We supply moving joints for small robots to a large manufacturer, which reopens our price every year. We need a standard-size, high-voltage digital servo with a coreless motor.

1. **Frame.** The body sits in a 41 × 21 mm opening, put in lead end first. Four screws on a 48.4 × 10 mm pattern hold it through rubber mounts, which need 4.6 mm holes open to the ends. Limits are 60 mm overall length, 30 mm below the mounting face and 16 mm above it.
2. **Horn.** Our horns have the standard 25-tooth, 5.9 mm spline and an M3 screw. Their axis lies 10.3 mm from the opening's centre, toward the lead.
3. **Supply.** 6.0 to 8.4 V and pulse commands come through a three-way JR plug at 2.54 mm pitch. The current limit is 3.5 A. The lead reaches at least 220 mm.
4. **Output at 8.4 V.** 1.10 N·m at stall, 0.37 N·m lasting, and 60° in 0.072 s unloaded.
5. **Motion.** 90° each way, with end stops that survive stall. Play at the horn is at most 1°.
6. **Side load.** It must stall against 55 N on a 20 mm horn without damage.
7. **Environment.** Dust and splashes to IP54, and 30 N tugs on the lead.
8. **Mass.** At most 70 g.
9. **Repair.** Gears and electronics can be reached with a screwdriver.
10. **Volume and cost.** 20,000 a year, middle-priced. Wherever possible, bought parts should be ones that several suppliers sell.
11. **Maker.** A general precision firm with machining, gear cutting, sheet work, moulding in plastics, rubber and metal, heat treatment and electronics assembly. Outside suppliers provide castings, extrusions, coatings and catalogue parts.

---

**What the joint must carry**

1. **Motor duty.** I choose a 17 × 18 mm coreless motor with 1.42 ohm and 21,500 rpm at 8.4 V. It gives 3.64 mN·m per ampere, and the controller holds it to 4.0 A, so it stalls at 14.6 mN·m. With 0.23 ohm in the bridge, shunt and lead, that takes 4.0 × 1.65 = 6.6 V. The bridge chops the 8.4 V down to this, so the supply gives only 4.0 × 6.6 / 8.4 = 3.1 A on average.

2. **Ratio.** Four meshes at about 90% each pass 66%, so stall at 114.3:1 is 14.6 mN·m × 114.3 × 0.66 = 1.10 N·m. No torque is left over. The output turns at 21,500 / 114.3 = 188 rpm. The speed target needs 139 rpm on average, and the rest is for running up and drag.

3. **Side load.** 1.10 N·m on a 20 mm horn is 55 N. The last gear's teeth add 1.10 / 0.008 / cos 20° = 146 N. Both loads set the bearings.

**Getting 114:1 into a 20.5 mm body**

4. **Four spur stages, not three.** Three equal stages need 4.85:1 each, or 12 teeth driving 58. At module 0.5 the last wheel would be 29 mm across, wider than the body. At module 0.3 it fits, but its root stress is about half as high again for the same face. Four stages of 12:48, 14:50, 12:36 and 12:32 give 114.3:1.

5. **Folded train.** The first and third gears turn independently on one 2 mm shaft, and the second on another. All axes lie in the middle plane. The motor stands upright at the end away from the output, which leaves the other end for the board and the angle sensor.

6. **The second wheel is a hat.** The motor pinion needs a cover, and the second shaft needs a post almost above it. The wheel's teeth hang round both, while its hub sits over the post.

7. **Gear materials.** The last mesh carries 146 N on a 3.3 mm face at module 0.5. Its flank pressure is an estimated 1,470 MPa at stall, so the third pinion and output gear are case-hardened 16MnCr5. The third wheel and the first two compound gears are hard-anodised 7075. The third wheel's teeth see 64 N, or 64 / (3.0 × 0.4) × 3.6 for tooth form = about 190 MPa, against a yield of about 500 MPa; at the lasting torque it is about 65 MPa. The motor pinion is brass.

8. **Joining wheel to pinion.** Each compound pinion's teeth are turned down at one end and pressed into a hole of the same form. The flanks carry the torque, so the press only has to hold position.

**Holding the output and reading its angle**

9. **A bearing on each side of the output wheel.** Two MR106 bearings stand 8.9 mm apart. The upper one carries 55 × 13.75 / 8.9 + 146 × 2.3 / 8.9 = 123 N, and the lower one no more than 140 N. Their static rating is 218 N.

10. **Sensor on the output axis.** A potentiometer on an earlier gear would miss the play after it. Here its 3 mm shaft rises through the tower that carries the lower bearing. A sprung acetal driver grips its flatted end without play.

11. **Stops.** A hardened 2 mm pin at 5.7 mm radius meets two lugs in the cover at ±95°. Stall puts 1.10 / 0.0057 = 193 N on it. Over 2 × 1.5 mm of lug that is 64 MPa, against about 100 MPa for moist glass-filled nylon at room temperature. Bending at the lug's root, with the nylon warm, has still to be worked out.

**A case that seals and sheds heat**

12. **Stacked layers, not two side halves.** A lengthwise split would cut through both bearing supports and the shaft seal. Four layers keep each bearing support whole and leave three flat seams. A lip centres each seam, and a 0.6 mm rubber ring is squeezed to 0.45 mm round it.

13. **Metal only round the motor.** At 0.37 N·m the motor takes about 1.35 A and makes 1.35² × 1.42 = 2.6 W. An all-nylon case would hold that heat in. The middle layer is therefore extruded aluminium 6063, bored 17.04 mm for the 17 mm can. The other layers are PA6-GF30, which forms ears, bosses and lugs in the mould.

14. **Shaft, screws and lead.** An O-ring runs on the output journal above the bearing. Six more seal the case screws. The lead passes through a silicone grommet, whose inner block is clamped between the bottom cover and the board.

**Board and wiring**

15. The board lies beside the motor in a pocket of the aluminium case, held up by a foam pad and the grommet. It carries the controller, regulator, H-bridge and the capacitors that smooth the chopped current. The controller chops the bridge to hold the motor to 4.0 A and the supply to 3.4 A. After 2 s of stall it cuts the motor to 1.35 A, which keeps 0.37 N·m; 1 A would leave only 0.27 N·m. Two wires go to the motor and three to the potentiometer, and none crosses a moving joint.

**Making it at 20,000 a year**

- Top cover, gear deck and bottom cover: injection moulded, with drafted walls. The volume repays the tools.
- Middle case: extruded with its voids, sawn, milled and anodised.
- Wheels: turned, broached and hobbed. Pinions: turned, reamed and hobbed.
- Output gear: metal injection moulded with its spline and driver pocket. Its teeth are then hobbed and hardened, and its bearing seats ground.
- Potentiometer driver: injection moulded.
- Three brass shaft bushes: turned, knurled and reamed.
- Shafts: cut, hardened and ground.
- Grommet: moulded in silicone. Label and foam pad: die cut.
- Control board: etched by an outside supplier, then placed and reflowed.
- Bought: motor, potentiometer, bearings, stop pin, screws, sealing rings, plug, contacts, wire and twist tie.

**Assembly and service**

1. Press the gears together, then fit the stop pin and driver to the output gear.
2. Press the bushes into the deck and top cover, and the upper bearing into the cover after its O-ring.
3. Screw the motor and potentiometer under the deck.
4. Stack the gears and lower bearing from above, with the output at neutral, and grease them.
5. Fit the top cover. Its two dowels enter the deck 2.9 mm before the seam closes, and the shafts reach their bushes at 1.75 mm, so the cover is aligned first. Two M1.6 screws hold the gearbox together.
6. Slide the aluminium case over the motor. Solder the board, lay it in its pocket and close the bottom cover with four M2 × 28 screws.
7. Stick on the label and test centring and current.

The four long screws free the board, and slack in the sensor wires lets it come out. Two more screws open the gears.

**Check against the brief**

- Frame: sizes met, fitting to be tested. The body is 40.5 × 20.5 mm for the 41 × 21 mm opening, 54.2 mm over the ears (limit 60), 26.4 mm below the mounting face (30) and 14.3 mm above (16). The 4.6 mm holes lie at 48.4 × 10 mm and open to the ends. The grommet stands 5 mm out and must pass under the frame's edge first with the body tilted. Thick frames are to be tried.
- Horn: met, with 25 teeth on 5.9 mm, an M3 thread and the axis at 10.3 mm.
- Supply: met at stall by calculation, with 3.1 A on average at 8.4 V against 3.5 A. Below 4.0 × 6.6 / 3.5 = 7.5 V only the controller's 3.4 A limit keeps it there, so that limit's accuracy is to be tested. The capacitors aren't in the model yet and must be sized; how well they smooth the bridge's 4.0 A pulses is to be tested. Without the controller's limits a stall would draw 8.4 / 1.65 = 5.1 A, and reversing at full speed briefly twice that, which breaks the 3.5 A limit. Chopping makes reversals slower and is to be tested. The plug contacts are rated at 4 A, because the usual 3 A is less than the 3.4 A that the controller allows. The lead is about 260 mm long, and 220 mm is needed.
- Stall torque: 1.10 N·m by calculation, to be tested. It rests on the 66% efficiency. If that is lower, the motor or ratio must change, as the supply limit allows the motor only √(3.4 × 8.4 / 1.65) = 4.16 A.
- Speed: 0.069 s by calculation, to be tested. At full speed 60° takes 60 / 1,129 = 0.0531 s, and running up a rotor of roughly 1 g·cm² adds 10⁻⁷ × 2,251 / 0.0146 = 0.0154 s. That leaves 0.0035 s, so gear drag may cost about 6% of the speed. A 15,900 rpm winding would take 0.072 + 0.011 = 0.083 s even without drag.
- Lasting torque: to be tested. 2.6 W is a lot for this small case in still air. The winding's temperature must be worked out first, also for 2 s of stall at 4.0² × 1.42 = 22.7 W.
- Travel and stops: ±90° is met inside stops at ±95°. Whether the lugs survive stall stays open until their bending is worked out. Striking them at full speed, when the rotor carries ½ × 10⁻⁷ × 2,251² = 0.25 J, is to be tested. To stop that within 193 N the pin would need 2 × 0.25 / 193 = 2.6 mm of give, which it lacks, so the controller must slow the output before the stops.
- Play: the teeth give about 0.4°. With the bores I estimate 0.65°, to be tested.
- Side load: the bearings hold, with 140 N at most against 218 N. The gears' flanks at stall are to be tested, once the aluminium ones' pressure is worked out.
- IP54: to be tested.
- Lead tug: to be tested. I estimate a grip of 45 N.
- Mass: met, 59.3 g against 70 g.
- Repair: met, with six case screws in all.
- Volume and cost: the processes suit 20,000 a year and, with the bare board bought, the maker. But the product is not costed, so the middle price stays open until it is. The bearings are a catalogue size; the 0.6 mm seam rings, the M2 × 28 screws, the 4 A plug contacts, the potentiometer with its long flatted shaft and the motor with its fast winding and knurled shaft need a second source.

There is no brake, so an unpowered joint can be pushed round.

design.py (build123d, millimetres) builds the pieces and their assembly, and ends with product, the parts list, where each made piece names the folder of its shop programs. Its other words: bodies: what moves as one, the first standing still; joins: how the copies of a body hold; joints: a tree, each at 0 in the pose drawn; flexible: thin and springy; stops: copies that meet at the end of a range; couples: gears, screws, belts and cables; cables: drawn only; order: each copy with the way it comes from, and how far; show: about six seconds of the product at work; in_place: wound, tied or threaded where it sits; yearly: how many are made in a year; spec: the ratings, loads, sizes and flows of such a product; drives: what moves each axis. Part 1 of 2:

FILE: design.py
"""Standard-size high-voltage coreless digital servo: 1.10 N m and 0.072 s per 60 degrees at 8.4 V."""
import math
from collections import namedtuple

from build123d import *


# ---- Case: four layers. Their heights count from the base.
LENGTH, WIDTH, HEIGHT = 40.5, 20.5, 36.5
CASE_Z, DECK_Z, COVER_Z = 5.5, 17.5, 24.0
CORNER_R, EDGE_R, BLEND_R, SEAM_BREAK = 0.8, 0.25, 0.2, 0.1
DRAFT = 0.6
WALL = 1.0
SEAM_WALL, LIP_PLAY, LIP_T, LIP_H, LIP_ROOM, LEAD_IN = 1.05, 0.1, 0.85, 1.3, 1.5, 0.2  # a lip centres each seam
LIP_OUT = SEAM_WALL + LIP_PLAY
LIP_IN = LIP_OUT + LIP_T
LOW_LIP, MOTOR_BAY_L = 0.5, 5.0
LAND, REBATE, GASKET_BORE, GASKET_CORD = 0.4, 0.45, 34, 0.6  # each seam's ring is stretched 3% round its lip and squeezed by a quarter
CORD, RING_POCKET = 0.5, 0.4  # sealing rings under the screws' heads
FLOOR_R = 0.4
SCREW_X, SCREW_Y = 17.6, 7.6
CORNERS = [(sx * SCREW_X, sy * SCREW_Y) for sx in (-1, 1) for sy in (-1, 1)]
M2_CLEAR, M2_PILOT, M16_CLEAR, M16_PILOT = 2.2, 1.7, 1.8, 1.35
COLUMN_R = 1.95
# Two dowels of the top cover find the deck before the shafts find their bushes; the second one's socket is a slot
# Dowels and sockets are tapered, so a full dowel still enters and the screws draw it home
DOWEL_X, DOWEL_Y, DOWEL_D, DOWEL_L, DOWEL_PLAY, DOWEL_TAPER, DOWEL_SLOT, SOCKET_R = 15.3, 7.95, 1.5, 2.9, 0.04, 2, 0.15, 1.5
DOWELS = [(DOWEL_X, DOWEL_Y), (-DOWEL_X, -DOWEL_Y)]

# ---- Gear train: 48/12 x 50/14 x 36/12 x 32/12 = 114.3 to 1
Gear = namedtuple("Gear", "module teeth shift backlash angle", defaults=[20])
SHIFT = 0.35
# The backlash is as cut. Hard anodising takes 0.025 of it on each aluminium gear: 0.06 is left in the two fast meshes, 0.03 in the two slow ones.
MOTOR_PINION, FIRST_WHEEL = Gear(0.3, 12, SHIFT, 0.02), Gear(0.3, 48, -SHIFT, 0.07)
FIRST_PINION, SECOND_WHEEL = Gear(0.3, 14, SHIFT, 0.04), Gear(0.3, 50, -SHIFT, 0.07)
SECOND_PINION, THIRD_WHEEL = Gear(0.4, 12, SHIFT, 0.05), Gear(0.4, 36, -SHIFT, 0.03)
THIRD_PINION, OUTPUT_WHEEL = Gear(0.5, 12, SHIFT, 0.01), Gear(0.5, 32, -SHIFT, 0.02)


def centres(pinion, wheel):
    return pinion.module * (pinion.teeth + wheel.teeth) / 2


def tip_d(gear):
    return gear.module * (gear.teeth + 2 + 2 * gear.shift)


def root_d(gear):
    return gear.module * (gear.teeth - 2.5 + 2 * gear.shift)


OUTPUT_X = 10.3
CENTRE_X = OUTPUT_X - centres(THIRD_PINION, OUTPUT_WHEEL)
SECOND_X = CENTRE_X - centres(SECOND_PINION, THIRD_WHEEL)
MOTOR_X = CENTRE_X - centres(MOTOR_PINION, FIRST_WHEEL)

# A compound gear: the pinion's teeth are turned down to a stub, which is pressed into the wheel's broached hole.
# z: the pinion's underside; stub: from, to along it; bore: as finished, before anodising; hole: the wheel's drill; wheel_z, face: the wheel's teeth
# Each shaft's gears have 0.25 of end play, and pass their neighbours by 0.4
Compound_gear = namedtuple("Compound_gear", "pinion wheel z length stub_d stub bore hole wheel_z face")
FIRST = Compound_gear(FIRST_PINION, FIRST_WHEEL, 22.2, 3.4, 4.3, (0, 1.0), 2.05, 3.8, 22.2, 1.0)
SECOND = Compound_gear(SECOND_PINION, SECOND_WHEEL, 27.3, 5.1, 5.0, (0, 1.6), 2.04, 4.2, 23.65, 1.5)
THIRD = Compound_gear(THIRD_PINION, THIRD_WHEEL, 25.65, 6.8, 6.3, (3.65, 6.8), 2.02, 5.2, 29.3, 3.0)
HAT_D, HAT_BORE, HAT_H, HAT_DEPTH = 10.2, 8.2, 5.25, 3.7  # the second wheel clears the hood
SHAFT_D, SLIP, STUB_PRESS, BREAK, ENTRY = 2.0, 0.02, 0.04, 0.1, 0.3  # ENTRY: the chamfer on parts that meet out of sight
CENTRE_SHAFT_L, SECOND_SHAFT_L, SHAFT_TOP, SHAFT_PLAY = 13.7, 9.4, 34.35, 0.25
BUSH_D, BUSH_L, BUSH_BORE, BUSH_PRESS, BUSH_NOSE_D = 5.5, 1.5, 2.01, 0.05, 3.8  # knurled; the gear runs against its nose
MOTOR_PINION_Z, MOTOR_PINION_L, MOTOR_PINION_BORE, KNURL_D = 21.6, 2.2, 2.0, 2.02

# ---- Output gear. The spline is the standard 25-tooth servo spline on 5.9, with an M3 horn screw.
SPLINE_TEETH, SPLINE_ROOT_D, SPLINE_TIP, SPLINE_GAP = 25, 5.3, 0.18, 0.12
SPLINE_D, SPLINE_Z, SPLINE_TOP, SPLINE_CHAMFER = 5.9, 36.6, 40.7, 0.3
HORN_THREAD, HORN_DEPTH, HORN_DRILL_DEPTH, HORN_SINK = 3.0, 6.0, 7.5, 3.6
OUTPUT_Z, OUTPUT_WHEEL_Z, OUTPUT_FACE, SKIRT_D, COLLAR_D, OUTPUT_PLAY = 23.8, 25.6, 3.3, 12.0, 6.8, 0.2
# Both bearings are MR106, with a static rating of 218 N. Stalled on a 20 mm horn, the lower one takes 136 N and the upper one 123 N
Bearing = namedtuple("Bearing", "bore outside width z")
UPPER, LOWER = Bearing(6, 10, 2.5, 32.6), Bearing(6, 10, 2.5, 23.7)
BEARING_CORNER = 0.15
COLLAR_TOP = UPPER.z - OUTPUT_PLAY
# One ring of each bearing is pressed to a moulding; the output gear slides into the other, ground to g6 and G6
JOURNAL_D, LOWER_SEAT_D = UPPER.bore - 0.01, LOWER.outside + 0.01
SEAL_RAMP = 0.7  # a cone under 30 degrees leads O-ring and bearing from the spline's root onto the journal
RELIEF, RELIEF_D = 0.2, 9.0  # keeps a shoulder off the bearing's other ring
KEY_W, KEY_L, KEY_DEPTH = 4.0, 5.2, 5.5  # pocket for the potentiometer's driver
STOP_R, STOP_D, STOP_HOLE, STOP_L, STOP_DEPTH, TRAVEL = 5.7, 2.0, 1.95, 5, 2.2, 95

# ---- Potentiometer driver: its two sprung jaws pinch the blade with about 6 N, so the sensor follows without play
DRIVER_L, DRIVER_PRESS, JAW_L, JAW_ROOM, JAW_PINCH, JAW_NIB = 5.4, 0.08, 3.4, 0.15, 0.05, 0.5
BLADE_T, BLADE_REACH = 1.6, 2.0
DRIVER_Z = LOWER.z + LOWER.width + RELIEF + KEY_DEPTH - DRIVER_L

# ---- Top cover. The ears have the standard servo's hole pattern, 48.4 x 10.
EAR_Z, EAR_T, EAR_SPAN, EAR_R = 26.4, 2.5, 54.2, 1.5
EAR_HOLE_X, EAR_HOLE_Y, EAR_HOLE_D, EAR_SLOT = 24.2, 5.0, 4.6, 2.2
EAR_RIB_X, EAR_RIB_W, EAR_RIB_H = 25.1, 1.0, 0.8
SHOULDER_Z, SHOULDER_LOW, SHOULDER_KNEE, SHOULDER_CHAMFER = 32.7, 30.8, -8.0, 1.6
CROWN_Z, CROWN_R, CROWN_FOOT, CROWN_DRAFT = 34.9, 9.45, 29.0, 1.5
NOSE_X, NOSE_ANGLE = -15.1, 40
PANEL_L, PANEL_W, PANEL_FROM_TOP, PANEL_DEPTH = 5.0, 17.0, 0.5, 0.2
FRAME_X, FRAME_L, FRAME_W, FRAME_Z, FRAME_RIM, LABEL_Z = -7.5, 11.8, 18.4, 35.8, 0.7, 35.5
LABEL_T, LABEL_R, LABEL_GAP = 0.1, 0.7, 0.1
BOSS_D, BOSS_Z, BOSS_FACE_D, SHAFT_HOLE = 13.0, 36.3, 11.4, 6.2
RIB_R, RIB_W, RIB_Z, RIBS, PAD_D = 8.5, 0.8, 35.5, 6, 4.4
TOP_SCREWS = [(3.2, -8.0), (3.2, 8.0)]
TOP_SEAT_Z, TOP_BOSS_R, TOP_RECESS_R = 33.9, 1.9, 1.9
TOP_COLUMN_R, TOP_CAP_R, TOP_POCKET_D, PILOT_TOP = 1.6, 2.6, 2.75, 30.3
TOP_RIB_Y, TOP_RIB_T, TOP_RIB_GAP = 7.9, 0.9, 2.1
TOP_MOUTH_D, TOP_MOUTH_DEPTH = 1.7, 0.7  # the deck's column stands between screw and gasket
SEAT_RING_D, SEAT_RELIEF_D, BUSH_BOSS_D, BEARING_PRESS = 12.6, 8.8, 7.4, 0.04
SEAL_CORD, SEAL_GROOVE_D, SEAL_GROOVE_H = 0.8, 7.2, 1.0
LUG_FROM, LUG_TO, LUG_T, LUG_HORN, LUG_Z = 5.2, 9.6, 3.0, 0.3, 29.4
LUG_CORE_R, LUG_CORE_L, LUG_CORE_W = 7.2, 2.2, 1.2

# ---- Gear deck, inside
PLATE_Z, PLATE_TOP = 20.2, 21.7
HOOD_R, HOOD_TOP, CHAMBER_TOP, WHEEL_ROOM_R, SHUT_OFF_DRAFT = 3.5, 25.0, 24.1, 7.6, 2
POST_R, POST_TOP = 1.85, 27.25
BUSH_PAD_H, BUSH_FLOOR_PAD = 0.35, 0.6
TOWER_D, TOWER_RIB_T, TOWER_RIB_TOP, JOURNAL_TOP = 6.8, 1.0, 23.4, 26.1
POT_BOSS_R, POT_PILOT_TOP, TOP_PILOT_Z = 1.6, 21.0, 19.2
MOTOR_ROOM_R, MOTOR_END_PLAY, PILOT_PLAY = 8.6, 0.3, 0.05

# ---- Middle case, inside
MOTOR_BORE, RING_R, LEDGE_R, CASE_WALL = 17.04, 9.8, 3.2, 1.1
CHANNEL_D, CHANNEL_GAP, END_BAY_X, END_BAY_W, BAY_R = 2.4, 1.6, -16.4, 11.0, 0.5

# ---- Bottom cover
BASE_DRAFT, BASE_EDGE, NOTCH, NOTCH_H, NOTCH_R, NOTCH_DRAFT, NOTCH_EDGE_R = 2, 0.2, 5.0, 1.1, 2.4, 15, 0.4
FLOOR, FOOT_BOSS_R, HEAD_ROOM_D, RING_POCKET_D = 1.2, 2.3, 4.1, 3.2
PAD_X, PAD_L, PAD_W, PAD_R, PAD_T, PAD_SQUEEZE, PAD_RIB_T, PAD_RIB_PITCH = 2.6, 4.0, 8.0, 0.5, 3.0, 1.0, 0.9, 2.4

# ---- Grommet, lead and plug. The plug is the three-way JR servo plug, 2.54 pitch.
WIRE_D, LEAD_Z = 1.6, 4.0
NECK_W, NECK_H, NOSE_END, NOSE_W, NOSE_H, NOSE_R = 6.2, 3.0, 25.2, 5.8, 2.6, 0.3
FLANGE_T, FLANGE_W, FLANGE_H, GROMMET_SQUEEZE, WIRE_GRIP = 0.8, 7.6, 4.2, 0.2, 0.1
# Inside, the grommet is a block of 70 Shore A. Two ribs of the bottom cover squeeze it against the board, and so clamp the lead
CLAMP_X, CLAMP_L, CLAMP_Z, CLAMP_SQUEEZE = 16.05, 4.2, 2.0, 0.4
PLUG_L, PLUG_W, PLUG_T, PLUG_REAR, PLUG_STEP, PLUG_KEY, PITCH = 14.2, 7.9, 2.6, 5.0, 0.15, 0.6, 2.54
PLUG_AT, PLUG_ANGLE = (38.4, -31.6), 20
CONTACT_W, CONTACT_L, CONTACT_X, PIN_W = 1.6, 11.0, 2.2, 0.64
TIE_AT, TIE_W, TIE_T = (19.4, -35.9), 3.8, 0.25

# ---- Motor, potentiometer, board and screws
MOTOR_D, MOTOR_L, MOTOR_PILOT_D, MOTOR_PILOT_H, MOTOR_SCREW_Y, MOTOR_TAP_DEPTH = 17.0, 18.0, 5.0, 1.0, 5.5, 2.2
MOTOR_TABS, MOTOR_WIRE_D = [(4.6, -4.6), (4.6, 4.6)], 0.9
POT_D, POT_H, POT_COLLAR_D, POT_COLLAR_H, POT_SHAFT_D = 9.5, 4.5, 4.4, 2.5, 3.0
POT_SCREW_Y, POT_LUG_Z, POT_LUG_T, POT_TAB_Y, POT_TAB_L = 6.5, 16.5, 0.8, -2.5, 1.5
BOARD_T, BOARD_PLAY, BOARD_HORN, BOARD_NOTCH_R = 1.0, 0.15, -3.0, 1.6
BOARD_Z = CASE_Z + LIP_ROOM  # it lies in a pocket of the aluminium case, beyond the bottom cover's lip
LEAD_PADS = [(9.0, y) for y in (-2.3, 0, 2.3)]  # ground, supply, signal
MOTOR_PADS = [(-1.0, -7.2), (-1.0, 7.2)]
POT_PADS = [(x, -7.6) for x in (9.3, 11.1, 12.9)]  # 3.3 V, wiper, ground
POT_WIRE_D, LOOP_X, LOOP_Z, LOOP_R, LOOP_PITCH = 0.7, 3.8, 10.4, 2.2, 0.8  # slack in the potentiometer's wires
Screw = namedtuple("Screw", "d pitch length head_d head_h")
LONG_SCREW, TOP_SCREW = Screw(2.0, 0.4, 28, 4.0, 1.6), Screw(1.6, 0.35, 14, 3.2, 1.3)
POT_SCREW, MOTOR_SCREW = Screw(1.6, 0.35, 4, 3.2, 1.3), Screw(1.6, 0.35, 3, 3.2, 1.3)

UP = (Align.CENTER, Align.CENTER, Align.MIN)
DOWN = (Align.CENTER, Align.CENTER, Align.MAX)


def level(z):
    return Plane.XY.offset(z)


def polar(radius, degrees):
    return radius * math.cos(math.radians(degrees)), radius * math.sin(math.radians(degrees))


def outline(inset, z):
    """The case's plan, drawn in by inset; inner outlines turn about the corner screws."""
    with BuildSketch(level(z)) as plan:
        RectangleRounded(LENGTH - 2 * inset, WIDTH - 2 * inset, WIDTH / 2 - SCREW_Y - inset if inset else CORNER_R)
    return plan.sketch


def discs(points, radius, z):
    with BuildSketch(level(z)) as plan:
        with Locations(*points):
            Circle(radius)
    return plan.sketch


def columns(radius, z):
    """Four corner columns, each tied to both walls."""
    with BuildSketch(level(z)) as plan:
        for x, y in CORNERS:
            with Locations((x + math.copysign(WALL, x), y + math.copysign(WALL, y))):
                RectangleRounded(2 * (radius + WALL), 2 * (radius + WALL), radius)
    return plan.sketch


def half_section(points):
    """A closed run of (radius, z), to be revolved about Z."""
    with BuildSketch(Plane.XZ) as section:
        with BuildLine():
            Polyline(*points, close=True)
        make_face()
    return section.sketch


def lip(z, way, low=LOW_LIP):
    """The lip that stands on a seam at z, up (1) or down (-1), with its lead-in. Round the screws and beside the motor it is lower, and only backs the gasket."""
    with BuildPart() as ring:
        extrude(outline(LIP_OUT, z), amount=way * LIP_H)
        chamfer(ring.faces().sort_by(Axis.Z)[-1 if way > 0 else 0].edges(), LEAD_IN)
        with BuildSketch(level(z + way * low)):
            add(columns(FOOT_BOSS_R + LEAD_IN, 0))
            if z < PLATE_Z:
                with Locations((MOTOR_X, 0)):
                    Rectangle(MOTOR_BAY_L, WIDTH)
        extrude(amount=way * LIP_H, mode=Mode.SUBTRACT)
    return ring.part


# ---------------------------------------------------------------- case
def gear_house(inset):
    """The top cover's shoulder and crown, drawn in by inset: 0 is the outside, WALL the gear room."""
    half, rise = LENGTH / 2, SHOULDER_Z - SHOULDER_LOW
    with BuildPart() as shoulder:
        extrude(outline(inset, EAR_Z), amount=COVER_Z - EAR_Z)
        extrude(outline(inset, EAR_Z), amount=SHOULDER_Z - inset - EAR_Z, taper=DRAFT)
        with BuildSketch(Plane.XZ):
            with Locations((0, -inset)):
                Polygon((-half, SHOULDER_LOW), (SHOULDER_KNEE, SHOULDER_Z), (SHOULDER_KNEE, SHOULDER_Z + rise), (-half, SHOULDER_Z + rise), align=None)
            with Locations((-0.4 * inset, -inset)):
                Polygon((half - SHOULDER_CHAMFER, SHOULDER_Z), (half + 1, SHOULDER_Z - SHOULDER_CHAMFER - 1), (half + 1, SHOULDER_Z), align=None)
        extrude(amount=WIDTH, both=True, mode=Mode.SUBTRACT)
        if not inset:
            fillet(shoulder.edges().filter_by(lambda e: min(v.Z for v in e.vertices()) > CROWN_FOOT), BLEND_R)
    with BuildPart() as house:
        with BuildSketch(level(CROWN_FOOT)):
            with Locations((OUTPUT_X, 0)):
                Circle(CROWN_R - inset)
                Rectangle(OUTPUT_X + half - 0.3 - inset, 2 * (CROWN_R - inset), align=(Align.MAX, Align.CENTER))
        extrude(amount=CROWN_Z - inset - CROWN_FOOT, taper=CROWN_DRAFT)
        split(bisect_by=nose_plane().offset(-inset), keep=Keep.BOTTOM)
        fillet(house.edges().filter_by(lambda e: e.center().Z > SHOULDER_Z - 1 - inset), FLOOR_R if inset else EDGE_R)
        add(shoulder.part)
    return house.part


def nose_plane():
    along, up = polar(1, NOSE_ANGLE)
    return Plane((NOSE_X, 0, CROWN_Z), x_dir=(along, 0, up), z_dir=(-up, 0, along))


def gear_room():
    """The hollow of the top cover, with its columns, seats and stop lugs left standing."""
    shafts = [(CENTRE_X, 0), (SECOND_X, 0)]
    seat_top, pilot_z = UPPER.z + UPPER.width, COVER_Z + REBATE
    seat_r = (UPPER.outside - BEARING_PRESS) / 2
    with BuildPart() as room:
        add(gear_house(WALL))
        extrude(outline(LAND, COVER_Z), amount=REBATE)
        # corner columns, which stand on those of the deck
        extrude(columns(COLUMN_R, pilot_z), amount=CROWN_Z - COVER_Z, taper=-DRAFT, mode=Mode.SUBTRACT)
        # a rib over each dowel, and one each side of each top screw; they stand on the deck too
        with BuildSketch(level(pilot_z)):
            for x, y in DOWELS:
                with Locations((x + math.copysign(WALL, x), y + math.copysign(WALL, y))):
                    RectangleRounded(DOWEL_D + 2 * WALL, DOWEL_D + 2 * WALL, DOWEL_D / 2)
            for x, y in TOP_SCREWS:
                with Locations((x, math.copysign((TOP_RIB_Y + WIDTH / 2) / 2, y))):
                    with GridLocations(TOP_RIB_GAP + TOP_RIB_T, 0, 2, 1):
                        Rectangle(TOP_RIB_T, WIDTH / 2 - TOP_RIB_Y)
        extrude(amount=CROWN_Z - COVER_Z, taper=-DRAFT, mode=Mode.SUBTRACT)
        # bosses under the roof
        with BuildSketch(level(UPPER.z)):
            with Locations(*TOP_SCREWS):
                Circle(TOP_CAP_R)
            with Locations((OUTPUT_X, 0)):
                Circle(SEAT_RING_D / 2)
        extrude(amount=CROWN_Z - UPPER.z, mode=Mode.SUBTRACT)
        extrude(discs(shafts, BUSH_BOSS_D / 2, UPPER.z + BREAK), amount=CROWN_Z - UPPER.z, mode=Mode.SUBTRACT)
        # cored lugs, each with a cradle for the stop pin, and tied to the rib beside it
        with BuildSketch(level(LUG_Z)):
            with Locations(*[(x + TOP_RIB_GAP / 2 + TOP_RIB_T + 2 * BREAK, math.copysign((TOP_RIB_Y + WIDTH / 2) / 2, y)) for x, y in TOP_SCREWS]):
                Rectangle(TOP_RIB_T, WIDTH / 2 - TOP_RIB_Y)
        extrude(amount=CROWN_Z - LUG_Z, taper=-DRAFT, mode=Mode.SUBTRACT)
        for side in (-1, 1):
            radial, back = Plane((OUTPUT_X, 0, LUG_Z), x_dir=(*polar(1, side * TRAVEL), 0), z_dir=(0, 0, 1)), side * (STOP_D / 2 + LUG_T)
            with BuildSketch(radial):
                with Locations(((LUG_FROM + LUG_TO) / 2, (back + side * LUG_HORN) / 2)):
                    Rectangle(LUG_TO - LUG_FROM, abs(back) - LUG_HORN)
            extrude(amount=CROWN_Z - LUG_Z, taper=-DRAFT, mode=Mode.SUBTRACT)
            with BuildSketch(radial):
                with Locations((STOP_R, 0)):
                    Circle((STOP_D + PILOT_PLAY) / 2)
            extrude(amount=UPPER.z - LUG_Z)
            with BuildSketch(radial):
                with Locations((LUG_CORE_R, back - side * LUG_T / 2)):
                    SlotOverall(LUG_CORE_L, LUG_CORE_W)
            extrude(amount=CROWN_Z - WALL - LUG_Z, taper=DRAFT)
        # bearing seat, O-ring groove and shaft hole
        with Locations((OUTPUT_X, 0)):
            add(revolved([(0, UPPER.z), (seat_r + LEAD_IN, UPPER.z), (seat_r, UPPER.z + LEAD_IN), (seat_r, seat_top), (SEAT_RELIEF_D / 2, seat_top),
                          (SEAT_RELIEF_D / 2, seat_top + BREAK), (SEAL_GROOVE_D / 2, seat_top + BREAK), (SEAL_GROOVE_D / 2, seat_top + SEAL_GROOVE_H),
                          (SHAFT_HOLE / 2, seat_top + SEAL_GROOVE_H), (SHAFT_HOLE / 2, HEIGHT), (0, HEIGHT)]))
        # bush seats, with room for the shafts' ends
        bush_r, bush_top = (BUSH_D - BUSH_PRESS) / 2, UPPER.z + BUSH_L
        with Locations(*shafts):
            add(revolved([(0, UPPER.z), (bush_r + 2 * BREAK, UPPER.z), (bush_r, UPPER.z + 2 * BREAK), (bush_r, bush_top),
                          (SHAFT_D / 2 + BREAK, bush_top), (SHAFT_D / 2 + BREAK, SHAFT_TOP + SHAFT_PLAY), (0, SHAFT_TOP + SHAFT_PLAY)]))
        # screw holes
        with Locations(*CORNERS):
            add(revolved([(0, pilot_z), (M2_CLEAR / 2, pilot_z), (M2_PILOT / 2, pilot_z + 0.3), (M2_PILOT / 2, PILOT_TOP), (0, PILOT_TOP)]))
        extrude(discs(TOP_SCREWS, M16_CLEAR / 2, TOP_SEAT_Z - RING_POCKET), amount=COVER_Z + RING_POCKET - TOP_SEAT_Z, taper=-DRAFT)
    return room.part


def revolved(points):
    with BuildPart() as body:
        revolve(half_section(points), Axis.Z)
    return body.part


def ears():
    with BuildPart() as plate:
        with BuildSketch(level(EAR_Z)):
            RectangleRounded(EAR_SPAN, WIDTH, EAR_R)
        extrude(amount=EAR_T, taper=DRAFT)
        with BuildSketch(level(EAR_Z)):
            with GridLocations(2 * EAR_HOLE_X, 2 * EAR_HOLE_Y, 2, 2):
                Circle(EAR_HOLE_D / 2)
            with GridLocations(EAR_SPAN, 2 * EAR_HOLE_Y, 2, 2):
                Rectangle(EAR_SPAN - 2 * EAR_HOLE_X, EAR_SLOT)
        extrude(amount=EAR_T, mode=Mode.SUBTRACT)
        chamfer(plate.faces().sort_by(Axis.Z)[-1].edges(), SEAM_BREAK)
        with BuildSketch(level(EAR_Z + EAR_T)):
            RectangleRounded(2 * EAR_RIB_X, EAR_RIB_W, EDGE_R)
        extrude(amount=EAR_RIB_H, taper=3)
        fillet(plate.faces().sort_by(Axis.Z)[-1].edges(), BLEND_R)
    return plate.part


def crown_rib(length):
    with BuildPart() as rib:
        Box(length, RIB_W, RIB_Z - CROWN_Z, align=(Align.MIN, Align.CENTER, Align.MIN))
        fillet(rib.faces().sort_by(Axis.Z)[-1].edges(), BLEND_R)
    return rib.part


def make_top_cover():
    with BuildPart() as cover:
        add(gear_house(0))
        add(ears())
        # sunk panel in the nose
        with BuildSketch(nose_plane()):
            with Locations((-PANEL_FROM_TOP - PANEL_L / 2, 0)):
                RectangleRounded(PANEL_L, PANEL_W, 0.4)
        extrude(amount=-PANEL_DEPTH, taper=NOSE_ANGLE + 2, mode=Mode.SUBTRACT)
        # label frame
        with BuildSketch(level(CROWN_Z - 2 * EDGE_R)):
            with Locations((FRAME_X, 0)):
                RectangleRounded(FRAME_L, FRAME_W, 0.4)
        extrude(amount=FRAME_Z - CROWN_Z + 2 * EDGE_R, taper=CROWN_DRAFT)
        chamfer(cover.faces().sort_by(Axis.Z)[-1].edges(), SEAM_BREAK)
        extrude(label_outline(LABEL_GAP, FRAME_X, LABEL_Z), amount=FRAME_Z - LABEL_Z, mode=Mode.SUBTRACT)
        # output boss, its six ribs, and the pad over the centre shaft
        with Locations((OUTPUT_X, 0)):
            add(revolved([(0, CROWN_Z), (BOSS_D / 2, CROWN_Z), (BOSS_D / 2 - 0.05, BOSS_Z - LEAD_IN), (BOSS_D / 2 - EDGE_R, BOSS_Z),
                          (BOSS_FACE_D / 2, BOSS_Z), (BOSS_FACE_D / 2 - LEAD_IN, HEIGHT), (0, HEIGHT)]))
        with Locations((OUTPUT_X, 0, CROWN_Z)):
            with PolarLocations(0, RIBS):
                add(crown_rib(RIB_R))
            add(crown_rib(OUTPUT_X - CENTRE_X), rotation=(0, 0, 180))
        with Locations((CENTRE_X, 0)):
            add(revolved([(0, CROWN_Z), (PAD_D / 2, CROWN_Z), (PAD_D / 2 - 0.05, RIB_Z - LEAD_IN), (PAD_D / 2 - EDGE_R, RIB_Z), (0, RIB_Z)]))
        # seats of the two top screws
        extrude(discs(TOP_SCREWS, TOP_BOSS_R, SHOULDER_Z), amount=TOP_SEAT_Z - SHOULDER_Z, taper=CROWN_DRAFT)
        extrude(discs(TOP_SCREWS, TOP_RECESS_R, TOP_SEAT_Z), amount=RIB_Z - TOP_SEAT_Z, mode=Mode.SUBTRACT)
        extrude(discs(TOP_SCREWS, TOP_POCKET_D / 2, TOP_SEAT_Z), amount=-RING_POCKET, mode=Mode.SUBTRACT)  # for a sealing ring
        add(gear_room(), mode=Mode.SUBTRACT)
        # dowels
        tip, r = COVER_Z + REBATE - DOWEL_L, DOWEL_D / 2 - (DOWEL_L - ENTRY) * math.tan(math.radians(DOWEL_TAPER))
        with Locations(*DOWELS):
            add(revolved([(0, tip), (r - ENTRY, tip), (r, tip + ENTRY), (DOWEL_D / 2, tip + DOWEL_L), (0, tip + DOWEL_L)]))
    return cover.part


def label_outline(grow, x, z):
    rim = FRAME_RIM + LABEL_GAP - grow
    with BuildSketch(level(z)) as plan:
        with Locations((x, 0)):
            RectangleRounded(FRAME_L - 2 * rim, FRAME_W - 2 * rim, LABEL_R + grow)
    return plan.sketch


def make_label():
    with BuildPart() as label:
        extrude(label_outline(0, 0, 0), amount=LABEL_T)
    return label.part


def deck_underside():
    """The hollow under the deck's plate."""
    foot = DECK_Z - LIP_H
    pot_screws = [(OUTPUT_X, side * POT_SCREW_Y) for side in (-1, 1)]
    lug_top = POT_LUG_Z + POT_LUG_T
    with BuildPart() as room:
        extrude(outline(LIP_IN, foot), amount=PLATE_Z - foot, taper=DRAFT)
        fillet(room.faces().sort_by(Axis.Z)[-1].edges(), FLOOR_R)
        extrude(columns(COLUMN_R, foot), amount=PLATE_Z - foot, taper=-DRAFT, mode=Mode.SUBTRACT)
        extrude(discs(TOP_SCREWS, TOP_COLUMN_R, DECK_Z), amount=PLATE_Z - DECK_Z, taper=-DRAFT, mode=Mode.SUBTRACT)
        with BuildSketch(level(lug_top)):
            with Locations(*[(x, y + math.copysign(WALL, y)) for x, y in pot_screws]):
                SlotCenterToCenter(2 * WALL, 2 * POT_BOSS_R, rotation=90)
        extrude(amount=PLATE_Z - lug_top, taper=-DRAFT, mode=Mode.SUBTRACT)
        extrude(discs(pot_screws, M16_PILOT / 2, lug_top), amount=POT_PILOT_TOP - lug_top)
        extrude(discs([(CENTRE_X, 0)], BUSH_BOSS_D / 2, PLATE_Z), amount=-BUSH_FLOOR_PAD, taper=DRAFT, mode=Mode.SUBTRACT)
        extrude(discs([(MOTOR_X, 0)], MOTOR_ROOM_R, foot), amount=PLATE_Z - foot, taper=DRAFT)
        # pilots of motor and potentiometer
        motor_r, pot_r = (MOTOR_PILOT_D + PILOT_PLAY) / 2, POT_COLLAR_D / 2 + PILOT_PLAY
        with Locations((MOTOR_X, 0)):
            add(revolved([(0, PLATE_Z), (motor_r + LEAD_IN, PLATE_Z), (motor_r, PLATE_Z + LEAD_IN), (motor_r, PLATE_Z + MOTOR_PILOT_H),
                          (motor_r - PILOT_PLAY, CHAMBER_TOP), (0, CHAMBER_TOP)]))
        collar_top, shaft_r = PLATE_Z + POT_COLLAR_H + LEAD_IN, POT_SHAFT_D / 2 + BREAK
        with Locations((OUTPUT_X, 0)):
            add(revolved([(0, PLATE_Z), (pot_r + LEAD_IN, PLATE_Z), (pot_r, PLATE_Z + LEAD_IN), (pot_r, collar_top), (shaft_r + BREAK, collar_top + 0.5),
                          (shaft_r, JOURNAL_TOP), (0, JOURNAL_TOP)]))
    return room.part


def deck_tray():
    """The hollow over the deck's plate, in which the first wheel lies."""
    rim, seat = COVER_Z + LIP_H, COVER_Z + REBATE
    with BuildPart() as room:
        extrude(outline(LIP_IN, rim), amount=PLATE_TOP - rim, taper=DRAFT)
        fillet(room.faces().sort_by(Axis.Z)[0].edges(), FLOOR_R)
        extrude(columns(COLUMN_R, rim), amount=PLATE_TOP - rim, taper=-DRAFT, mode=Mode.SUBTRACT)
        extrude(discs(TOP_SCREWS, TOP_COLUMN_R, seat), amount=PLATE_TOP - seat, mode=Mode.SUBTRACT)
        extrude(discs(DOWELS, SOCKET_R, seat), amount=PLATE_TOP - seat, mode=Mode.SUBTRACT)
        extrude(discs([(CENTRE_X, 0)], WHEEL_ROOM_R, PLATE_TOP), amount=rim - PLATE_TOP)
        # the lip makes way for the cover's ribs
        with Locations(*[(x, y, seat) for x, y in TOP_SCREWS]):
            Box(TOP_RIB_GAP + 2 * (TOP_RIB_T + LEAD_IN), 2 * TOP_COLUMN_R, LIP_H, align=UP)
        with Locations(*[(x, y, seat) for x, y in DOWELS]):
            Box(DOWEL_D + 2 * LEAD_IN, 2 * SOCKET_R, LIP_H, align=UP)
    return room.part


def wheel_room():
    """What the first wheel needs beside the hood."""
    with BuildPart() as room:
        with BuildSketch(level(PLATE_TOP)):
            with Locations((CENTRE_X, 0)):
                Rectangle(2 * WHEEL_ROOM_R, 2 * HOOD_R)
        extrude(amount=HOOD_TOP - PLATE_TOP, taper=-SHUT_OFF_DRAFT)
    return room.part


def hood():
    """Covers the motor pinion, carries the second shaft, and is open toward the first wheel."""
    shaft_z, seat_r = SHAFT_TOP - SECOND_SHAFT_L, (SHAFT_D + SLIP) / 2
    with BuildPart() as body:
        extrude(discs([(MOTOR_X, 0)], HOOD_R, PLATE_TOP), amount=HOOD_TOP - PLATE_TOP, taper=DRAFT)
        add(wheel_room(), mode=Mode.SUBTRACT)
        extrude(discs([(SECOND_X, 0)], POST_R, HOOD_TOP), amount=POST_TOP - HOOD_TOP, taper=DRAFT)
        with Locations((SECOND_X, 0)):
            add(revolved([(0, shaft_z), (seat_r, shaft_z), (seat_r, POST_TOP - LEAD_IN), (seat_r + LEAD_IN, POST_TOP), (0, POST_TOP)]), mode=Mode.SUBTRACT)
    return body.part


def tower():
    """The lower bearing is pressed onto its journal, against the shoulder."""
    r = (LOWER.bore + BEARING_PRESS) / 2
    with BuildPart() as body:
        with BuildSketch(Plane.XZ.shift_origin((OUTPUT_X, 0, 0))) as section:
            Polygon((0, PLATE_TOP), (TOWER_D / 2, PLATE_TOP), (TOWER_D / 2, LOWER.z), (r, LOWER.z), (r, JOURNAL_TOP - ENTRY), (r - ENTRY, JOURNAL_TOP), (0, JOURNAL_TOP), align=None)
            fillet(section.vertices().sort_by_distance((r, LOWER.z))[0], BEARING_CORNER)
        revolve(axis=Axis((OUTPUT_X, 0, 0), (0, 0, 1)))
    return body.part


def make_gear_deck():
    bush_z, bush_r, pad_top = SHAFT_TOP - CENTRE_SHAFT_L, (BUSH_D - BUSH_PRESS) / 2, PLATE_TOP + BUSH_PAD_H
    seat, socket = COVER_Z + REBATE, DOWEL_D + DOWEL_PLAY
    with BuildPart() as deck:
        extrude(outline(0, DECK_Z), amount=COVER_Z - DECK_Z, taper=DRAFT)
        chamfer(deck.faces().sort_by(Axis.Z)[-1].edges(), SEAM_BREAK)
        add(lip(COVER_Z, 1, REBATE))
        add(lip(DECK_Z, -1))
        add(deck_tray(), mode=Mode.SUBTRACT)
        add(hood())
        # seat of the centre shaft's bush
        extrude(discs([(CENTRE_X, 0)], BUSH_BOSS_D / 2, PLATE_TOP), amount=BUSH_PAD_H)
        with Locations((CENTRE_X, 0)):
            add(revolved([(0, bush_z), (bush_r, bush_z), (bush_r, pad_top - BREAK), (bush_r + BREAK, pad_top), (0, pad_top)]), mode=Mode.SUBTRACT)
        # tower that carries the lower bearing, ribbed to three walls
        with BuildSketch(level(PLATE_TOP)):
            with Locations((OUTPUT_X, 0)):
                Rectangle(TOWER_RIB_T, WIDTH - 2 * LIP_IN + WALL)
                Rectangle(LENGTH / 2 - LIP_IN + WALL / 2 - OUTPUT_X, TOWER_RIB_T, align=(Align.MIN, Align.CENTER))
        extrude(amount=TOWER_RIB_TOP - PLATE_TOP, taper=DRAFT)
        add(tower())
        add(deck_underside(), mode=Mode.SUBTRACT)
        # screw holes
        extrude(discs(CORNERS, M2_CLEAR / 2, DECK_Z - LIP_H), amount=COVER_Z - DECK_Z + 2 * LIP_H, mode=Mode.SUBTRACT)
        extrude(discs(TOP_SCREWS, M16_PILOT / 2, seat), amount=TOP_PILOT_Z - seat, mode=Mode.SUBTRACT)
        extrude(discs(TOP_SCREWS, TOP_MOUTH_D / 2, seat), amount=-TOP_MOUTH_DEPTH, mode=Mode.SUBTRACT)
        extrude(discs([(MOTOR_X, side * MOTOR_SCREW_Y) for side in (-1, 1)], M16_CLEAR / 2, PLATE_Z), amount=PLATE_TOP - PLATE_Z, mode=Mode.SUBTRACT)
        # the dowels' sockets
        with BuildSketch(level(seat)):
            with Locations(DOWELS[0]):
                Circle(socket / 2)
            with Locations(DOWELS[1]):
                SlotCenterToCenter(DOWEL_SLOT, socket, rotation=math.degrees(math.atan2(DOWEL_Y, DOWEL_X)))
        extrude(amount=-DOWEL_L - BREAK, taper=DOWEL_TAPER, mode=Mode.SUBTRACT)
    return deck.part


def case_voids(bore):
    """The extrusion's two voids: motor pocket with end bay, and the electronics bay. The screw channels open into them."""
    inner_x, inner_y = LENGTH / 2 - CASE_WALL, WIDTH / 2 - CASE_WALL
    with BuildSketch() as voids:
        with Locations((MOTOR_X, 0)):
            Rectangle(inner_x - MOTOR_X, 2 * inner_y, align=(Align.MIN, Align.CENTER))
            Circle(RING_R, mode=Mode.SUBTRACT)
            Rectangle(2 * (BOARD_HORN - WALL - MOTOR_X), WIDTH, mode=Mode.SUBTRACT)
        add(columns(LEDGE_R, 0), mode=Mode.SUBTRACT)
        fillet(voids.vertices().filter_by(lambda v: abs(v.Y) > inner_y - BREAK or v.X > inner_x - BREAK), BAY_R)
        with Locations(((END_BAY_X - inner_x) / 2, 0)):
            RectangleRounded(END_BAY_X + inner_x, END_BAY_W, BAY_R)
        with Locations((MOTOR_X, 0)):
            Circle(bore / 2)
        with Locations(*CORNERS):
            Circle(CHANNEL_D / 2)
        with Locations((-SCREW_X, 0), (SCREW_X, 0)):
            Rectangle(CHANNEL_GAP, 2 * SCREW_Y)
    return voids.sketch


def board_pocket(inset, z):
    """The pocket that locates the board, drawn in by inset."""
    end, half = LENGTH / 2 - SEAM_WALL, WIDTH / 2 - SEAM_WALL
    with BuildSketch(level(z)) as plan:
        with Locations(((BOARD_HORN + end) / 2, 0)):
            RectangleRounded(end - BOARD_HORN - 2 * inset, 2 * (half - inset), half - SCREW_Y - inset)
    return plan.sketch


def make_middle_case():
    with BuildPart() as case:
        extrude(outline(0, CASE_Z), amount=DECK_Z - CASE_Z)
        extrude(case_voids(MOTOR_BORE), amount=DECK_Z, mode=Mode.SUBTRACT)
        # each end takes a lip and a gasket
        for z, way in ((CASE_Z, 1), (DECK_Z, -1)):
            extrude(outline(SEAM_WALL, z), amount=way * LIP_ROOM, mode=Mode.SUBTRACT)
            extrude(outline(LAND, z), amount=way * REBATE, mode=Mode.SUBTRACT)
        extrude(board_pocket(0, BOARD_Z), amount=BOARD_T, mode=Mode.SUBTRACT)
        with Locations((MOTOR_X, 0, DECK_Z - LIP_ROOM)):
            Cone(MOTOR_BORE / 2, MOTOR_BORE / 2 + 0.3, 0.3, align=DOWN, mode=Mode.SUBTRACT)
    return case.part


def notches(grow, z):
    """The four corner notches of the base."""
    with BuildSketch(level(z)) as plan:
        with GridLocations(LENGTH, WIDTH, 2, 2):
            RectangleRounded(2 * (NOTCH + grow), 2 * (NOTCH + grow), NOTCH_R + grow)
    return plan.sketch


def base_room():
    """The hollow of the bottom cover, with the grommet's notch."""
    rim = CASE_Z + LIP_H
    with BuildPart() as room:
        extrude(outline(LIP_IN, rim), amount=FLOOR - rim, taper=DRAFT)
        fillet(room.faces().sort_by(Axis.Z)[0].edges(), FLOOR_R)
        extrude(notches(WALL, FLOOR), amount=NOTCH_H + WALL - FLOOR, mode=Mode.SUBTRACT)
        extrude(columns(FOOT_BOSS_R, rim), amount=FLOOR - rim, taper=-DRAFT, mode=Mode.SUBTRACT)
        motor_z = PLATE_Z - MOTOR_L - MOTOR_END_PLAY
        extrude(discs([(MOTOR_X, 0)], MOTOR_ROOM_R, rim), amount=motor_z - rim, taper=DRAFT)
        # two ribs under the foam pad, and two under the grommet's block
        for x, top in ((PAD_X, BOARD_Z - PAD_T + PAD_SQUEEZE), (CLAMP_X, CLAMP_Z + CLAMP_SQUEEZE)):
            with BuildSketch(level(FLOOR)):
                with Locations((x, 0)):
                    with GridLocations(PAD_RIB_PITCH, 0, 2, 1):
                        RectangleRounded(PAD_RIB_T, PAD_W, 0.3)
            extrude(amount=top - FLOOR, taper=2, mode=Mode.SUBTRACT)
        with BuildSketch(level(LEAD_Z - NECK_H / 2 + GROMMET_SQUEEZE)):
            with Locations((LENGTH / 2, 0)):
                Rectangle(2 * (LIP_IN + WALL), NECK_W - 2 * GROMMET_SQUEEZE)
        extrude(amount=rim - LEAD_Z + NECK_H / 2 - GROMMET_SQUEEZE, taper=-DRAFT)
    return room.part


def make_bottom_cover():
    seat = LONG_SCREW.head_h
    with BuildPart() as cover:
        extrude(outline(0, CASE_Z), amount=-CASE_Z, taper=BASE_DRAFT)
        chamfer(cover.faces().sort_by(Axis.Z)[0].edges(), BASE_EDGE)
        extrude(notches(0, NOTCH_H), amount=-NOTCH_H, taper=-NOTCH_DRAFT, mode=Mode.SUBTRACT)
        roofs = cover.edges().filter_by_position(Axis.Z, NOTCH_H - BREAK, NOTCH_H + BREAK)
        fillet(roofs.filter_by(lambda e: abs(e.center().X) > LENGTH / 2 - CORNER_R or abs(e.center().Y) > WIDTH / 2 - CORNER_R), NOTCH_EDGE_R)
        add(lip(CASE_Z, 1))
        add(base_room(), mode=Mode.SUBTRACT)
        # seats of the long screws' heads and sealing rings
        with Locations(*CORNERS):
            add(revolved([(0, NOTCH_H), (HEAD_ROOM_D / 2, NOTCH_H), (HEAD_ROOM_D / 2, seat), (RING_POCKET_D / 2, seat), (RING_POCKET_D / 2, seat + RING_POCKET),
                          (M2_CLEAR / 2, seat + RING_POCKET), (M2_CLEAR / 2, CASE_Z + LIP_H), (0, CASE_Z + LIP_H)]), mode=Mode.SUBTRACT)
    return cover.part


def wire_channel():
    with BuildSketch(Plane.YZ) as channel:
        with GridLocations(WIRE_D, 0, 3, 1):
            Circle(WIRE_D / 2 - WIRE_GRIP)
        Rectangle(2 * WIRE_D, WIRE_D / 3)
    return channel.sketch


def make_grommet():
    """Its origin lies in the outer face of the end wall."""
    with BuildPart() as grommet:
        with BuildSketch(Plane.YZ):
            Rectangle(NECK_W, NECK_H)
        extrude(amount=-LIP_IN - BREAK)
        with BuildSketch(Plane.YZ):
            RectangleRounded(FLANGE_W, FLANGE_H, 0.5)
        extrude(amount=FLANGE_T)
        # a step that carries the cover's lip on across the notch, and the block that clamps the lead
        with Locations((-LIP_OUT, 0, 0)):
            Box(LIP_T + BREAK, NECK_W, CASE_Z + LIP_H - LEAD_Z, align=(Align.MAX, Align.CENTER, Align.MIN))
        with BuildSketch(Plane.YZ.offset(CLAMP_X - LENGTH / 2)):
            with Locations((0, CLAMP_Z - LEAD_Z)):
                RectangleRounded(FLANGE_W, BOARD_Z + CLAMP_SQUEEZE - CLAMP_Z, 0.5, align=(Align.CENTER, Align.MIN))
        extrude(amount=CLAMP_L / 2, both=True)
        with BuildSketch(Plane.YZ.offset(FLANGE_T)):
            SlotOverall(NECK_W, NECK_H)
        with BuildSketch(Plane.YZ.offset(NOSE_END - LENGTH / 2)):
            SlotOverall(NOSE_W, NOSE_H)
        loft()
        fillet(grommet.faces().sort_by(Axis.X)[-1].edges(), NOSE_R)
        extrude(wire_channel(), amount=NOSE_END - CLAMP_X, both=True, mode=Mode.SUBTRACT)
    return grommet.part


def make_foam_pad():
    with BuildPart() as pad:
        with BuildSketch():
            RectangleRounded(PAD_L, PAD_W, PAD_R)
        extrude(amount=PAD_T)
    return pad.part


def board_outline():
    with BuildSketch() as plan:
        add(board_pocket(BOARD_PLAY, 0))
        with Locations((MOTOR_X, 0)):
            Circle(MOTOR_D / 2 + 2 * BOARD_PLAY, mode=Mode.SUBTRACT)
        add(columns(BOARD_NOTCH_R, 0), mode=Mode.SUBTRACT)
    return plan.sketch


BOARD_HOLES = [(LEAD_PADS, 1.0), (MOTOR_PADS, 0.8), (POT_PADS, 0.6)]


def make_control_board():
    with BuildPart() as board:
        extrude(board_outline(), amount=BOARD_T)
        for pads, drill in BOARD_HOLES:
            extrude(discs(pads, drill / 2, 0), amount=BOARD_T, mode=Mode.SUBTRACT)
    return board.part


# ---------------------------------------------------------------- gears
def half_tooth(gear, radius):
    """Half the angle that a tooth spans at this radius, in degrees."""
    angle = math.radians(gear.angle)
    pitch_r = gear.module * gear.teeth / 2
    base_r = pitch_r * math.cos(angle)
    thickness = gear.module * (math.pi / 2 + 2 * gear.shift * math.tan(angle)) - gear.backlash
    roll = math.acos(min(1, base_r / radius))
    return math.degrees(thickness / (2 * pitch_r) + math.tan(angle) - angle - math.tan(roll) + roll)


def teeth(gear, z=0):
    """An involute gear's outline, with a tooth on +X."""
    root, tip, step = root_d(gear) / 2, tip_d(gear) / 2, 360 / gear.teeth
    start = max(root, gear.module * gear.teeth / 2 * math.cos(math.radians(gear.angle)))
    flank = [(r, half_tooth(gear, r)) for r in (start, (start + tip) / 2, tip)]
    foot = flank[0][1]
    with BuildSketch(level(z)) as plan:
        with BuildLine():
            for middle in (k * step for k in range(gear.teeth)):
                for side in (-1, 1):
                    ThreePointArc(*[polar(r, middle + side * half) for r, half in flank])
                    if start > root:
                        Line(polar(root, middle + side * foot), polar(start, middle + side * foot))
                ThreePointArc(*[polar(tip, middle + side * flank[-1][1]) for side in (-1, 0, 1)])
                ThreePointArc(*[polar(root, middle + turn) for turn in (foot, step / 2, step - foot)])
        make_face()
    return plan.sketch


def half_pitch(gear):
    return 180 / gear.teeth


def stub_hole(compound):
    """Corners of the wheel's broached hole. It grips the pinion's stub on its tips and keys its flanks."""
    inner, outer = compound.hole / 2, (compound.stub_d - STUB_PRESS) / 2
    run = [(inner, -1), (outer, -1), (outer, 0), (outer, 1), (inner, 1)]
    return [polar(r, 360 * k / compound.pinion.teeth - half_pitch(compound.wheel) + side * half_tooth(compound.pinion, r))
            for k in range(compound.pinion.teeth) for r, side in run]


def pinion_profile(compound):
    """The turned blank of a pinion, as (radius, z) from its underside up."""
    tip, stub, length = tip_d(compound.pinion) / 2, compound.stub_d / 2, compound.length
    if compound.stub[0] == 0:
        return [(stub - BREAK, 0), (stub, BREAK), (stub, compound.stub[1]), (tip, compound.stub[1]), (tip, length - BREAK), (tip - BREAK, length)]
    return [(tip - BREAK, 0), (tip, BREAK), (tip, compound.stub[0]), (stub, compound.stub[0]), (stub, length - BREAK), (stub - BREAK, length)]


def compound_pinion(compound):
    with BuildPart() as pinion:
        extrude(teeth(compound.pinion), amount=compound.length)
        clear = [(r + BREAK * (r == tip_d(compound.pinion) / 2), z) for r, z in pinion_profile(compound)]
        revolve(half_section([(compound.bore / 2, 0), *clear, (compound.bore / 2, compound.length)]), Axis.Z, mode=Mode.INTERSECT)
    return pinion.part


def compound_wheel(compound, hat=False):
    with BuildPart() as wheel:
        extrude(teeth(compound.wheel), amount=compound.face)
        if hat:
            Cylinder(HAT_D / 2, HAT_H, align=UP)
            chamfer(wheel.faces().sort_by(Axis.Z)[-1].edges(), LEAD_IN)
            Cylinder(HAT_BORE / 2, HAT_DEPTH, align=UP, mode=Mode.SUBTRACT)
        with BuildSketch():
            Polygon(*stub_hole(compound), align=None)
        extrude(amount=HAT_H, mode=Mode.SUBTRACT)
    return wheel.part


def make_first_pinion():
    return compound_pinion(FIRST)


def make_second_pinion():
    return compound_pinion(SECOND)


def make_third_pinion():
    return compound_pinion(THIRD)


def make_first_wheel():
    return compound_wheel(FIRST)


def make_second_wheel():
    return compound_wheel(SECOND, hat=True)


def make_third_wheel():
    return compound_wheel(THIRD)


def make_motor_pinion():
    with BuildPart() as pinion:
        extrude(teeth(MOTOR_PINION), amount=MOTOR_PINION_L)
        Cylinder(MOTOR_PINION_BORE / 2, MOTOR_PINION_L, align=UP, mode=Mode.SUBTRACT)
    return pinion.part


RECESS, SKIRT_H = LOWER.z + LOWER.width - OUTPUT_Z, OUTPUT_WHEEL_Z - OUTPUT_Z
STOP_AT = polar(STOP_R, -half_pitch(OUTPUT_WHEEL))


def serrations():
    """Corners of the spline's section."""
    tip, root = math.degrees(SPLINE_TIP / SPLINE_D), 180 / SPLINE_TEETH - math.degrees(SPLINE_GAP / SPLINE_ROOT_D)
    tooth = [(SPLINE_ROOT_D, -root), (SPLINE_D, -tip), (SPLINE_D, tip), (SPLINE_ROOT_D, root)]
    return [polar(d / 2, 360 * k / SPLINE_TEETH + turn) for k in range(SPLINE_TEETH) for d, turn in tooth]

def make_output_gear():
    """Its origin lies in the underside of the skirt that houses the lower bearing."""
    # The spline is formed in the blank's mould, and journal, seat and teeth are finished true to it; a spline hob would cut it
    collar, spline, top, face = COLLAR_TOP - OUTPUT_Z, SPLINE_Z - OUTPUT_Z, SPLINE_TOP - OUTPUT_Z, SKIRT_H + OUTPUT_FACE
    ramp, crown = spline - SEAL_RAMP, SPLINE_D / 2 - SPLINE_CHAMFER + BREAK
    with BuildPart() as gear:
        with BuildSketch(level(ramp)):
            Polygon(*serrations(), align=None)
        extrude(amount=top - ramp)
        revolve(half_section([(0, ramp), (crown + top - ramp, ramp), (crown, top), (0, top)]), Axis.Z, mode=Mode.INTERSECT)
        # lead-in, journal, collar, wheel and skirt
        revolve(half_section([(0, spline), (SPLINE_ROOT_D / 2 - SLIP, spline), (JOURNAL_D / 2, ramp), (JOURNAL_D / 2, collar), (COLLAR_D / 2, collar), (COLLAR_D / 2, face), (0, face)]), Axis.Z)
        extrude(teeth(OUTPUT_WHEEL, SKIRT_H), amount=OUTPUT_FACE)
        Cylinder(SKIRT_D / 2, SKIRT_H, align=UP)
        # horn screw's thread
        with Locations((0, 0, top)):
            CounterSinkHole(HORN_THREAD / 2, HORN_SINK / 2, HORN_DEPTH, 90)
            Cylinder((HORN_THREAD - 0.5) / 2, HORN_DRILL_DEPTH, align=DOWN, mode=Mode.SUBTRACT)
        # lower bearing's seat, the driver's pocket and the stop pin's hole
        seat = LOWER_SEAT_D / 2
        revolve(half_section([(0, 0), (seat + ENTRY, 0), (seat, ENTRY), (seat, RECESS), (RELIEF_D / 2, RECESS), (RELIEF_D / 2, RECESS + RELIEF), (0, RECESS + RELIEF)]), Axis.Z, mode=Mode.SUBTRACT)
        with BuildSketch(level(RECESS + RELIEF)):
            SlotOverall(KEY_L, KEY_W, rotation=-half_pitch(OUTPUT_WHEEL))
        extrude(amount=KEY_DEPTH, mode=Mode.SUBTRACT)
        extrude(discs([STOP_AT], STOP_HOLE / 2, face), amount=-STOP_DEPTH, mode=Mode.SUBTRACT)
    return gear.part


def make_potentiometer_driver():
    """A plug that is pressed into the output gear's pocket, with two jaws that stand clear of its walls. Its origin lies at the jaws' tips."""
    nib, back = BLADE_T / 2 - JAW_PINCH, BLADE_T / 2 + JAW_PINCH
    with BuildPart() as driver:
        with BuildSketch(level(JAW_L)):
            SlotOverall(KEY_L + DRIVER_PRESS, KEY_W + DRIVER_PRESS)
        extrude(amount=DRIVER_L - JAW_L)
        chamfer(driver.faces().sort_by(Axis.Z)[-1].edges(), ENTRY)
        with BuildSketch():
            SlotOverall(KEY_L - 2 * JAW_ROOM, KEY_W - 2 * JAW_ROOM)
        extrude(amount=JAW_L)
        # the gap: a funnel, the nibs that pinch, and a relief up to the round root
        with BuildSketch(Plane.YZ) as gap:
            side = [(nib + ENTRY, 0), (nib, ENTRY), (nib, ENTRY + JAW_NIB), (back, 2 * ENTRY + JAW_NIB), (back, JAW_L)]
            Polygon(*side, *[(-y, z) for y, z in reversed(side)], align=None)
            fillet(gap.vertices().group_by(Axis.Y)[-1], FLOOR_R)
        extrude(amount=KEY_L, both=True, mode=Mode.SUBTRACT)
    return driver.part


def make_shaft_bush():
    """Its origin lies in the end that goes into the seat; the nose is countersunk for the shaft."""
    r, bore, shoulder = BUSH_D / 2, BUSH_BORE / 2, BUSH_L - BREAK
    with BuildPart() as bush:
        revolve(half_section([(bore, 0), (r - LEAD_IN, 0), (r, LEAD_IN), (r, shoulder), (BUSH_NOSE_D / 2, shoulder), (BUSH_NOSE_D / 2, BUSH_L),
                              (bore + ENTRY, BUSH_L), (bore, BUSH_L - ENTRY)]), Axis.Z)
    return bush.part


def pin(d, length):
    with BuildPart() as body:
        Cylinder(d / 2, length, align=UP)
        chamfer(body.edges().filter_by(GeomType.CIRCLE), ENTRY)
    return body.part


def make_centre_shaft():
    return pin(SHAFT_D, CENTRE_SHAFT_L)


def make_second_shaft():
    return pin(SHAFT_D, SECOND_SHAFT_L)


# ---------------------------------------------------------------- bought parts
def make_stop_pin():
    return pin(STOP_D, STOP_L)


def make_screw(screw):
    """Pan head with a cross recess."""
    r, head, high = screw.d / 2, screw.head_d / 2, screw.head_h
    with BuildPart() as body:
        with BuildSketch(Plane.XZ):
            with BuildLine():
                Polyline((0.72 * head, high), (0, high), (0, -screw.length), (0.75 * r, -screw.length), (r, 0.25 * r - screw.length), (r, 0), (head, 0), (head, 0.6 * high))
                TangentArc((head, 0.6 * high), (0.72 * head, high), tangent=(-0.1, 1))
            make_face()
        revolve(axis=Axis.Z)
        for plane in (Plane.XZ, Plane.YZ):
            with BuildSketch(plane):
                Polygon((-0.66 * head, high), (-0.15 * head, 0.2 * high), (0.15 * head, 0.2 * high), (0.66 * head, high), align=None)
            extrude(amount=screw.d / 7, both=True, mode=Mode.SUBTRACT)
    return body.part


def make_bearing_ring(bearing, inner):
    # The inner ring is drawn with the balls, and cage and shields are left out
    middle, ball = (bearing.bore + bearing.outside) / 4, (bearing.outside - bearing.bore) * 0.14
    with BuildPart() as ring:
        with BuildSketch(Plane.XZ) as section:
            low, high = (bearing.bore / 2, middle - 0.7 * ball) if inner else (middle + 0.7 * ball, bearing.outside / 2)
            Polygon((low, 0), (high, 0), (high, bearing.width), (low, bearing.width), align=None)
            chamfer(section.vertices().group_by(Axis.X)[0 if inner else -1], BEARING_CORNER)
            if not inner:
                with Locations((middle, bearing.width / 2)):
                    Circle(ball + 0.02, mode=Mode.SUBTRACT)
        revolve(axis=Axis.Z)
        if inner:
            with Locations((0, 0, bearing.width / 2)):
                with PolarLocations(middle, 10, start_angle=18):
                    Sphere(ball)
    return ring.part


def make_o_ring(bore, cord):
    with BuildPart() as ring:
        Torus((bore + cord) / 2, cord / 2)
    return ring.part


def make_gasket():
    """A round ring, as it lies stretched round a lip."""
    with BuildPart() as ring:
        path = outline(LIP_OUT - GASKET_CORD / 2, 0).wire()
        with BuildSketch(Plane(path @ 0, x_dir=(0, 0, 1), z_dir=path % 0)):
            Circle(GASKET_CORD / 2)
        sweep(path=path)
    return ring.part


def make_motor_stator():
    """Can, bearing tube, tubular magnet and brush cap; its origin lies in the front face."""
    r, bore = MOTOR_D / 2, SHAFT_D / 2 + 0.02
    with BuildPart() as stator:
        revolve(half_section([(bore, MOTOR_PILOT_H), (MOTOR_PILOT_D / 2, MOTOR_PILOT_H), (MOTOR_PILOT_D / 2, 0), (r - 0.3, 0), (r, -0.3), (r, -MOTOR_L), (0, -MOTOR_L),
                              (0, -17.2), (2.0, -17.2), (2.0, -16.6), (7.5, -16.6), (7.5, -2.6), (2.5, -2.6), (2.5, -3.2), (6.3, -3.2), (6.3, -13.4),
                              (bore, -13.4), (bore, -11.4), (1.6, -11.4), (1.6, -1.5), (bore, -1.5)]), Axis.Z)
        extrude(discs([(0, side * MOTOR_SCREW_Y) for side in (-1, 1)], MOTOR_SCREW.d / 2, 0), amount=-MOTOR_TAP_DEPTH, mode=Mode.SUBTRACT)
        with Locations(*[(x, y, -MOTOR_L) for x, y in MOTOR_TABS]):
            Box(1.6, 1.2, 0.3, align=DOWN)
    return stator.part


def make_motor_rotor():
    """Shaft with a knurled end, commutator and cup winding."""
    r, knurl, tip = SHAFT_D / 2, KNURL_D / 2, MOTOR_PINION_Z + MOTOR_PINION_L - PLATE_Z
    with BuildPart() as rotor:
        revolve(half_section([(0, tip), (r - BREAK, tip), (knurl, tip - BREAK), (knurl, tip - MOTOR_PINION_L), (r, tip - MOTOR_PINION_L), (r, -13.45), (2.0, -13.45), (2.0, -13.9), (6.55, -13.9), (6.55, -3.0), (7.25, -3.0), (7.25, -14.8),
                              (1.5, -14.8), (1.5, -16.8), (r, -16.8), (r, -17.15), (0, -17.15)]), Axis.Z)
    return rotor.part


def make_pot_body():
    """Its origin lies in the face that bears on the deck."""
    r, bore = POT_D / 2, POT_SHAFT_D / 2 + 0.02
    with BuildPart() as body:
        with BuildSketch(level(POT_LUG_Z - PLATE_Z)):
            SlotCenterToCenter(2 * POT_SCREW_Y, 3.1, rotation=90)
            with GridLocations(0, 2 * POT_SCREW_Y, 1, 2):
                Circle(M16_CLEAR / 2, mode=Mode.SUBTRACT)
        extrude(amount=POT_LUG_T)
        Cylinder(r, POT_H, align=DOWN)
        Cylinder(POT_COLLAR_D / 2, POT_COLLAR_H, align=UP)
        revolve(half_section([(0, POT_COLLAR_H), (bore, POT_COLLAR_H), (bore, -1.0), (r - 0.8, -1.0), (r - 0.8, -2.8), (0, -2.8)]), Axis.Z, mode=Mode.SUBTRACT)
        with Locations((0, 0, -POT_H)):
            with Locations(*[(k * PITCH, POT_TAB_Y) for k in (-1, 0, 1)]):
                Box(0.9, 0.3, POT_TAB_L, align=DOWN)
    return body.part


def make_pot_shaft():
    """Wiper carrier and shaft, whose end is flatted to a blade."""
    blade_z, top = JOURNAL_TOP - PLATE_Z, DRIVER_Z + BLADE_REACH - PLATE_Z
    r, flat = POT_SHAFT_D / 2, BLADE_T / 2
    with BuildPart() as shaft:
        revolve(half_section([(0, top), (r, top), (r, -1.05), (3.6, -1.05), (3.6, -2.2), (r, -2.2), (r, -2.75), (0, -2.75)]), Axis.Z)
        with BuildSketch(Plane.YZ):
            Polygon((flat, blade_z), (POT_SHAFT_D, blade_z), (POT_SHAFT_D, top), (flat - ENTRY, top), (flat, top - ENTRY), align=None)
            mirror(about=Plane.YZ)
        extrude(amount=POT_SHAFT_D, both=True, mode=Mode.SUBTRACT)
    return shaft.part
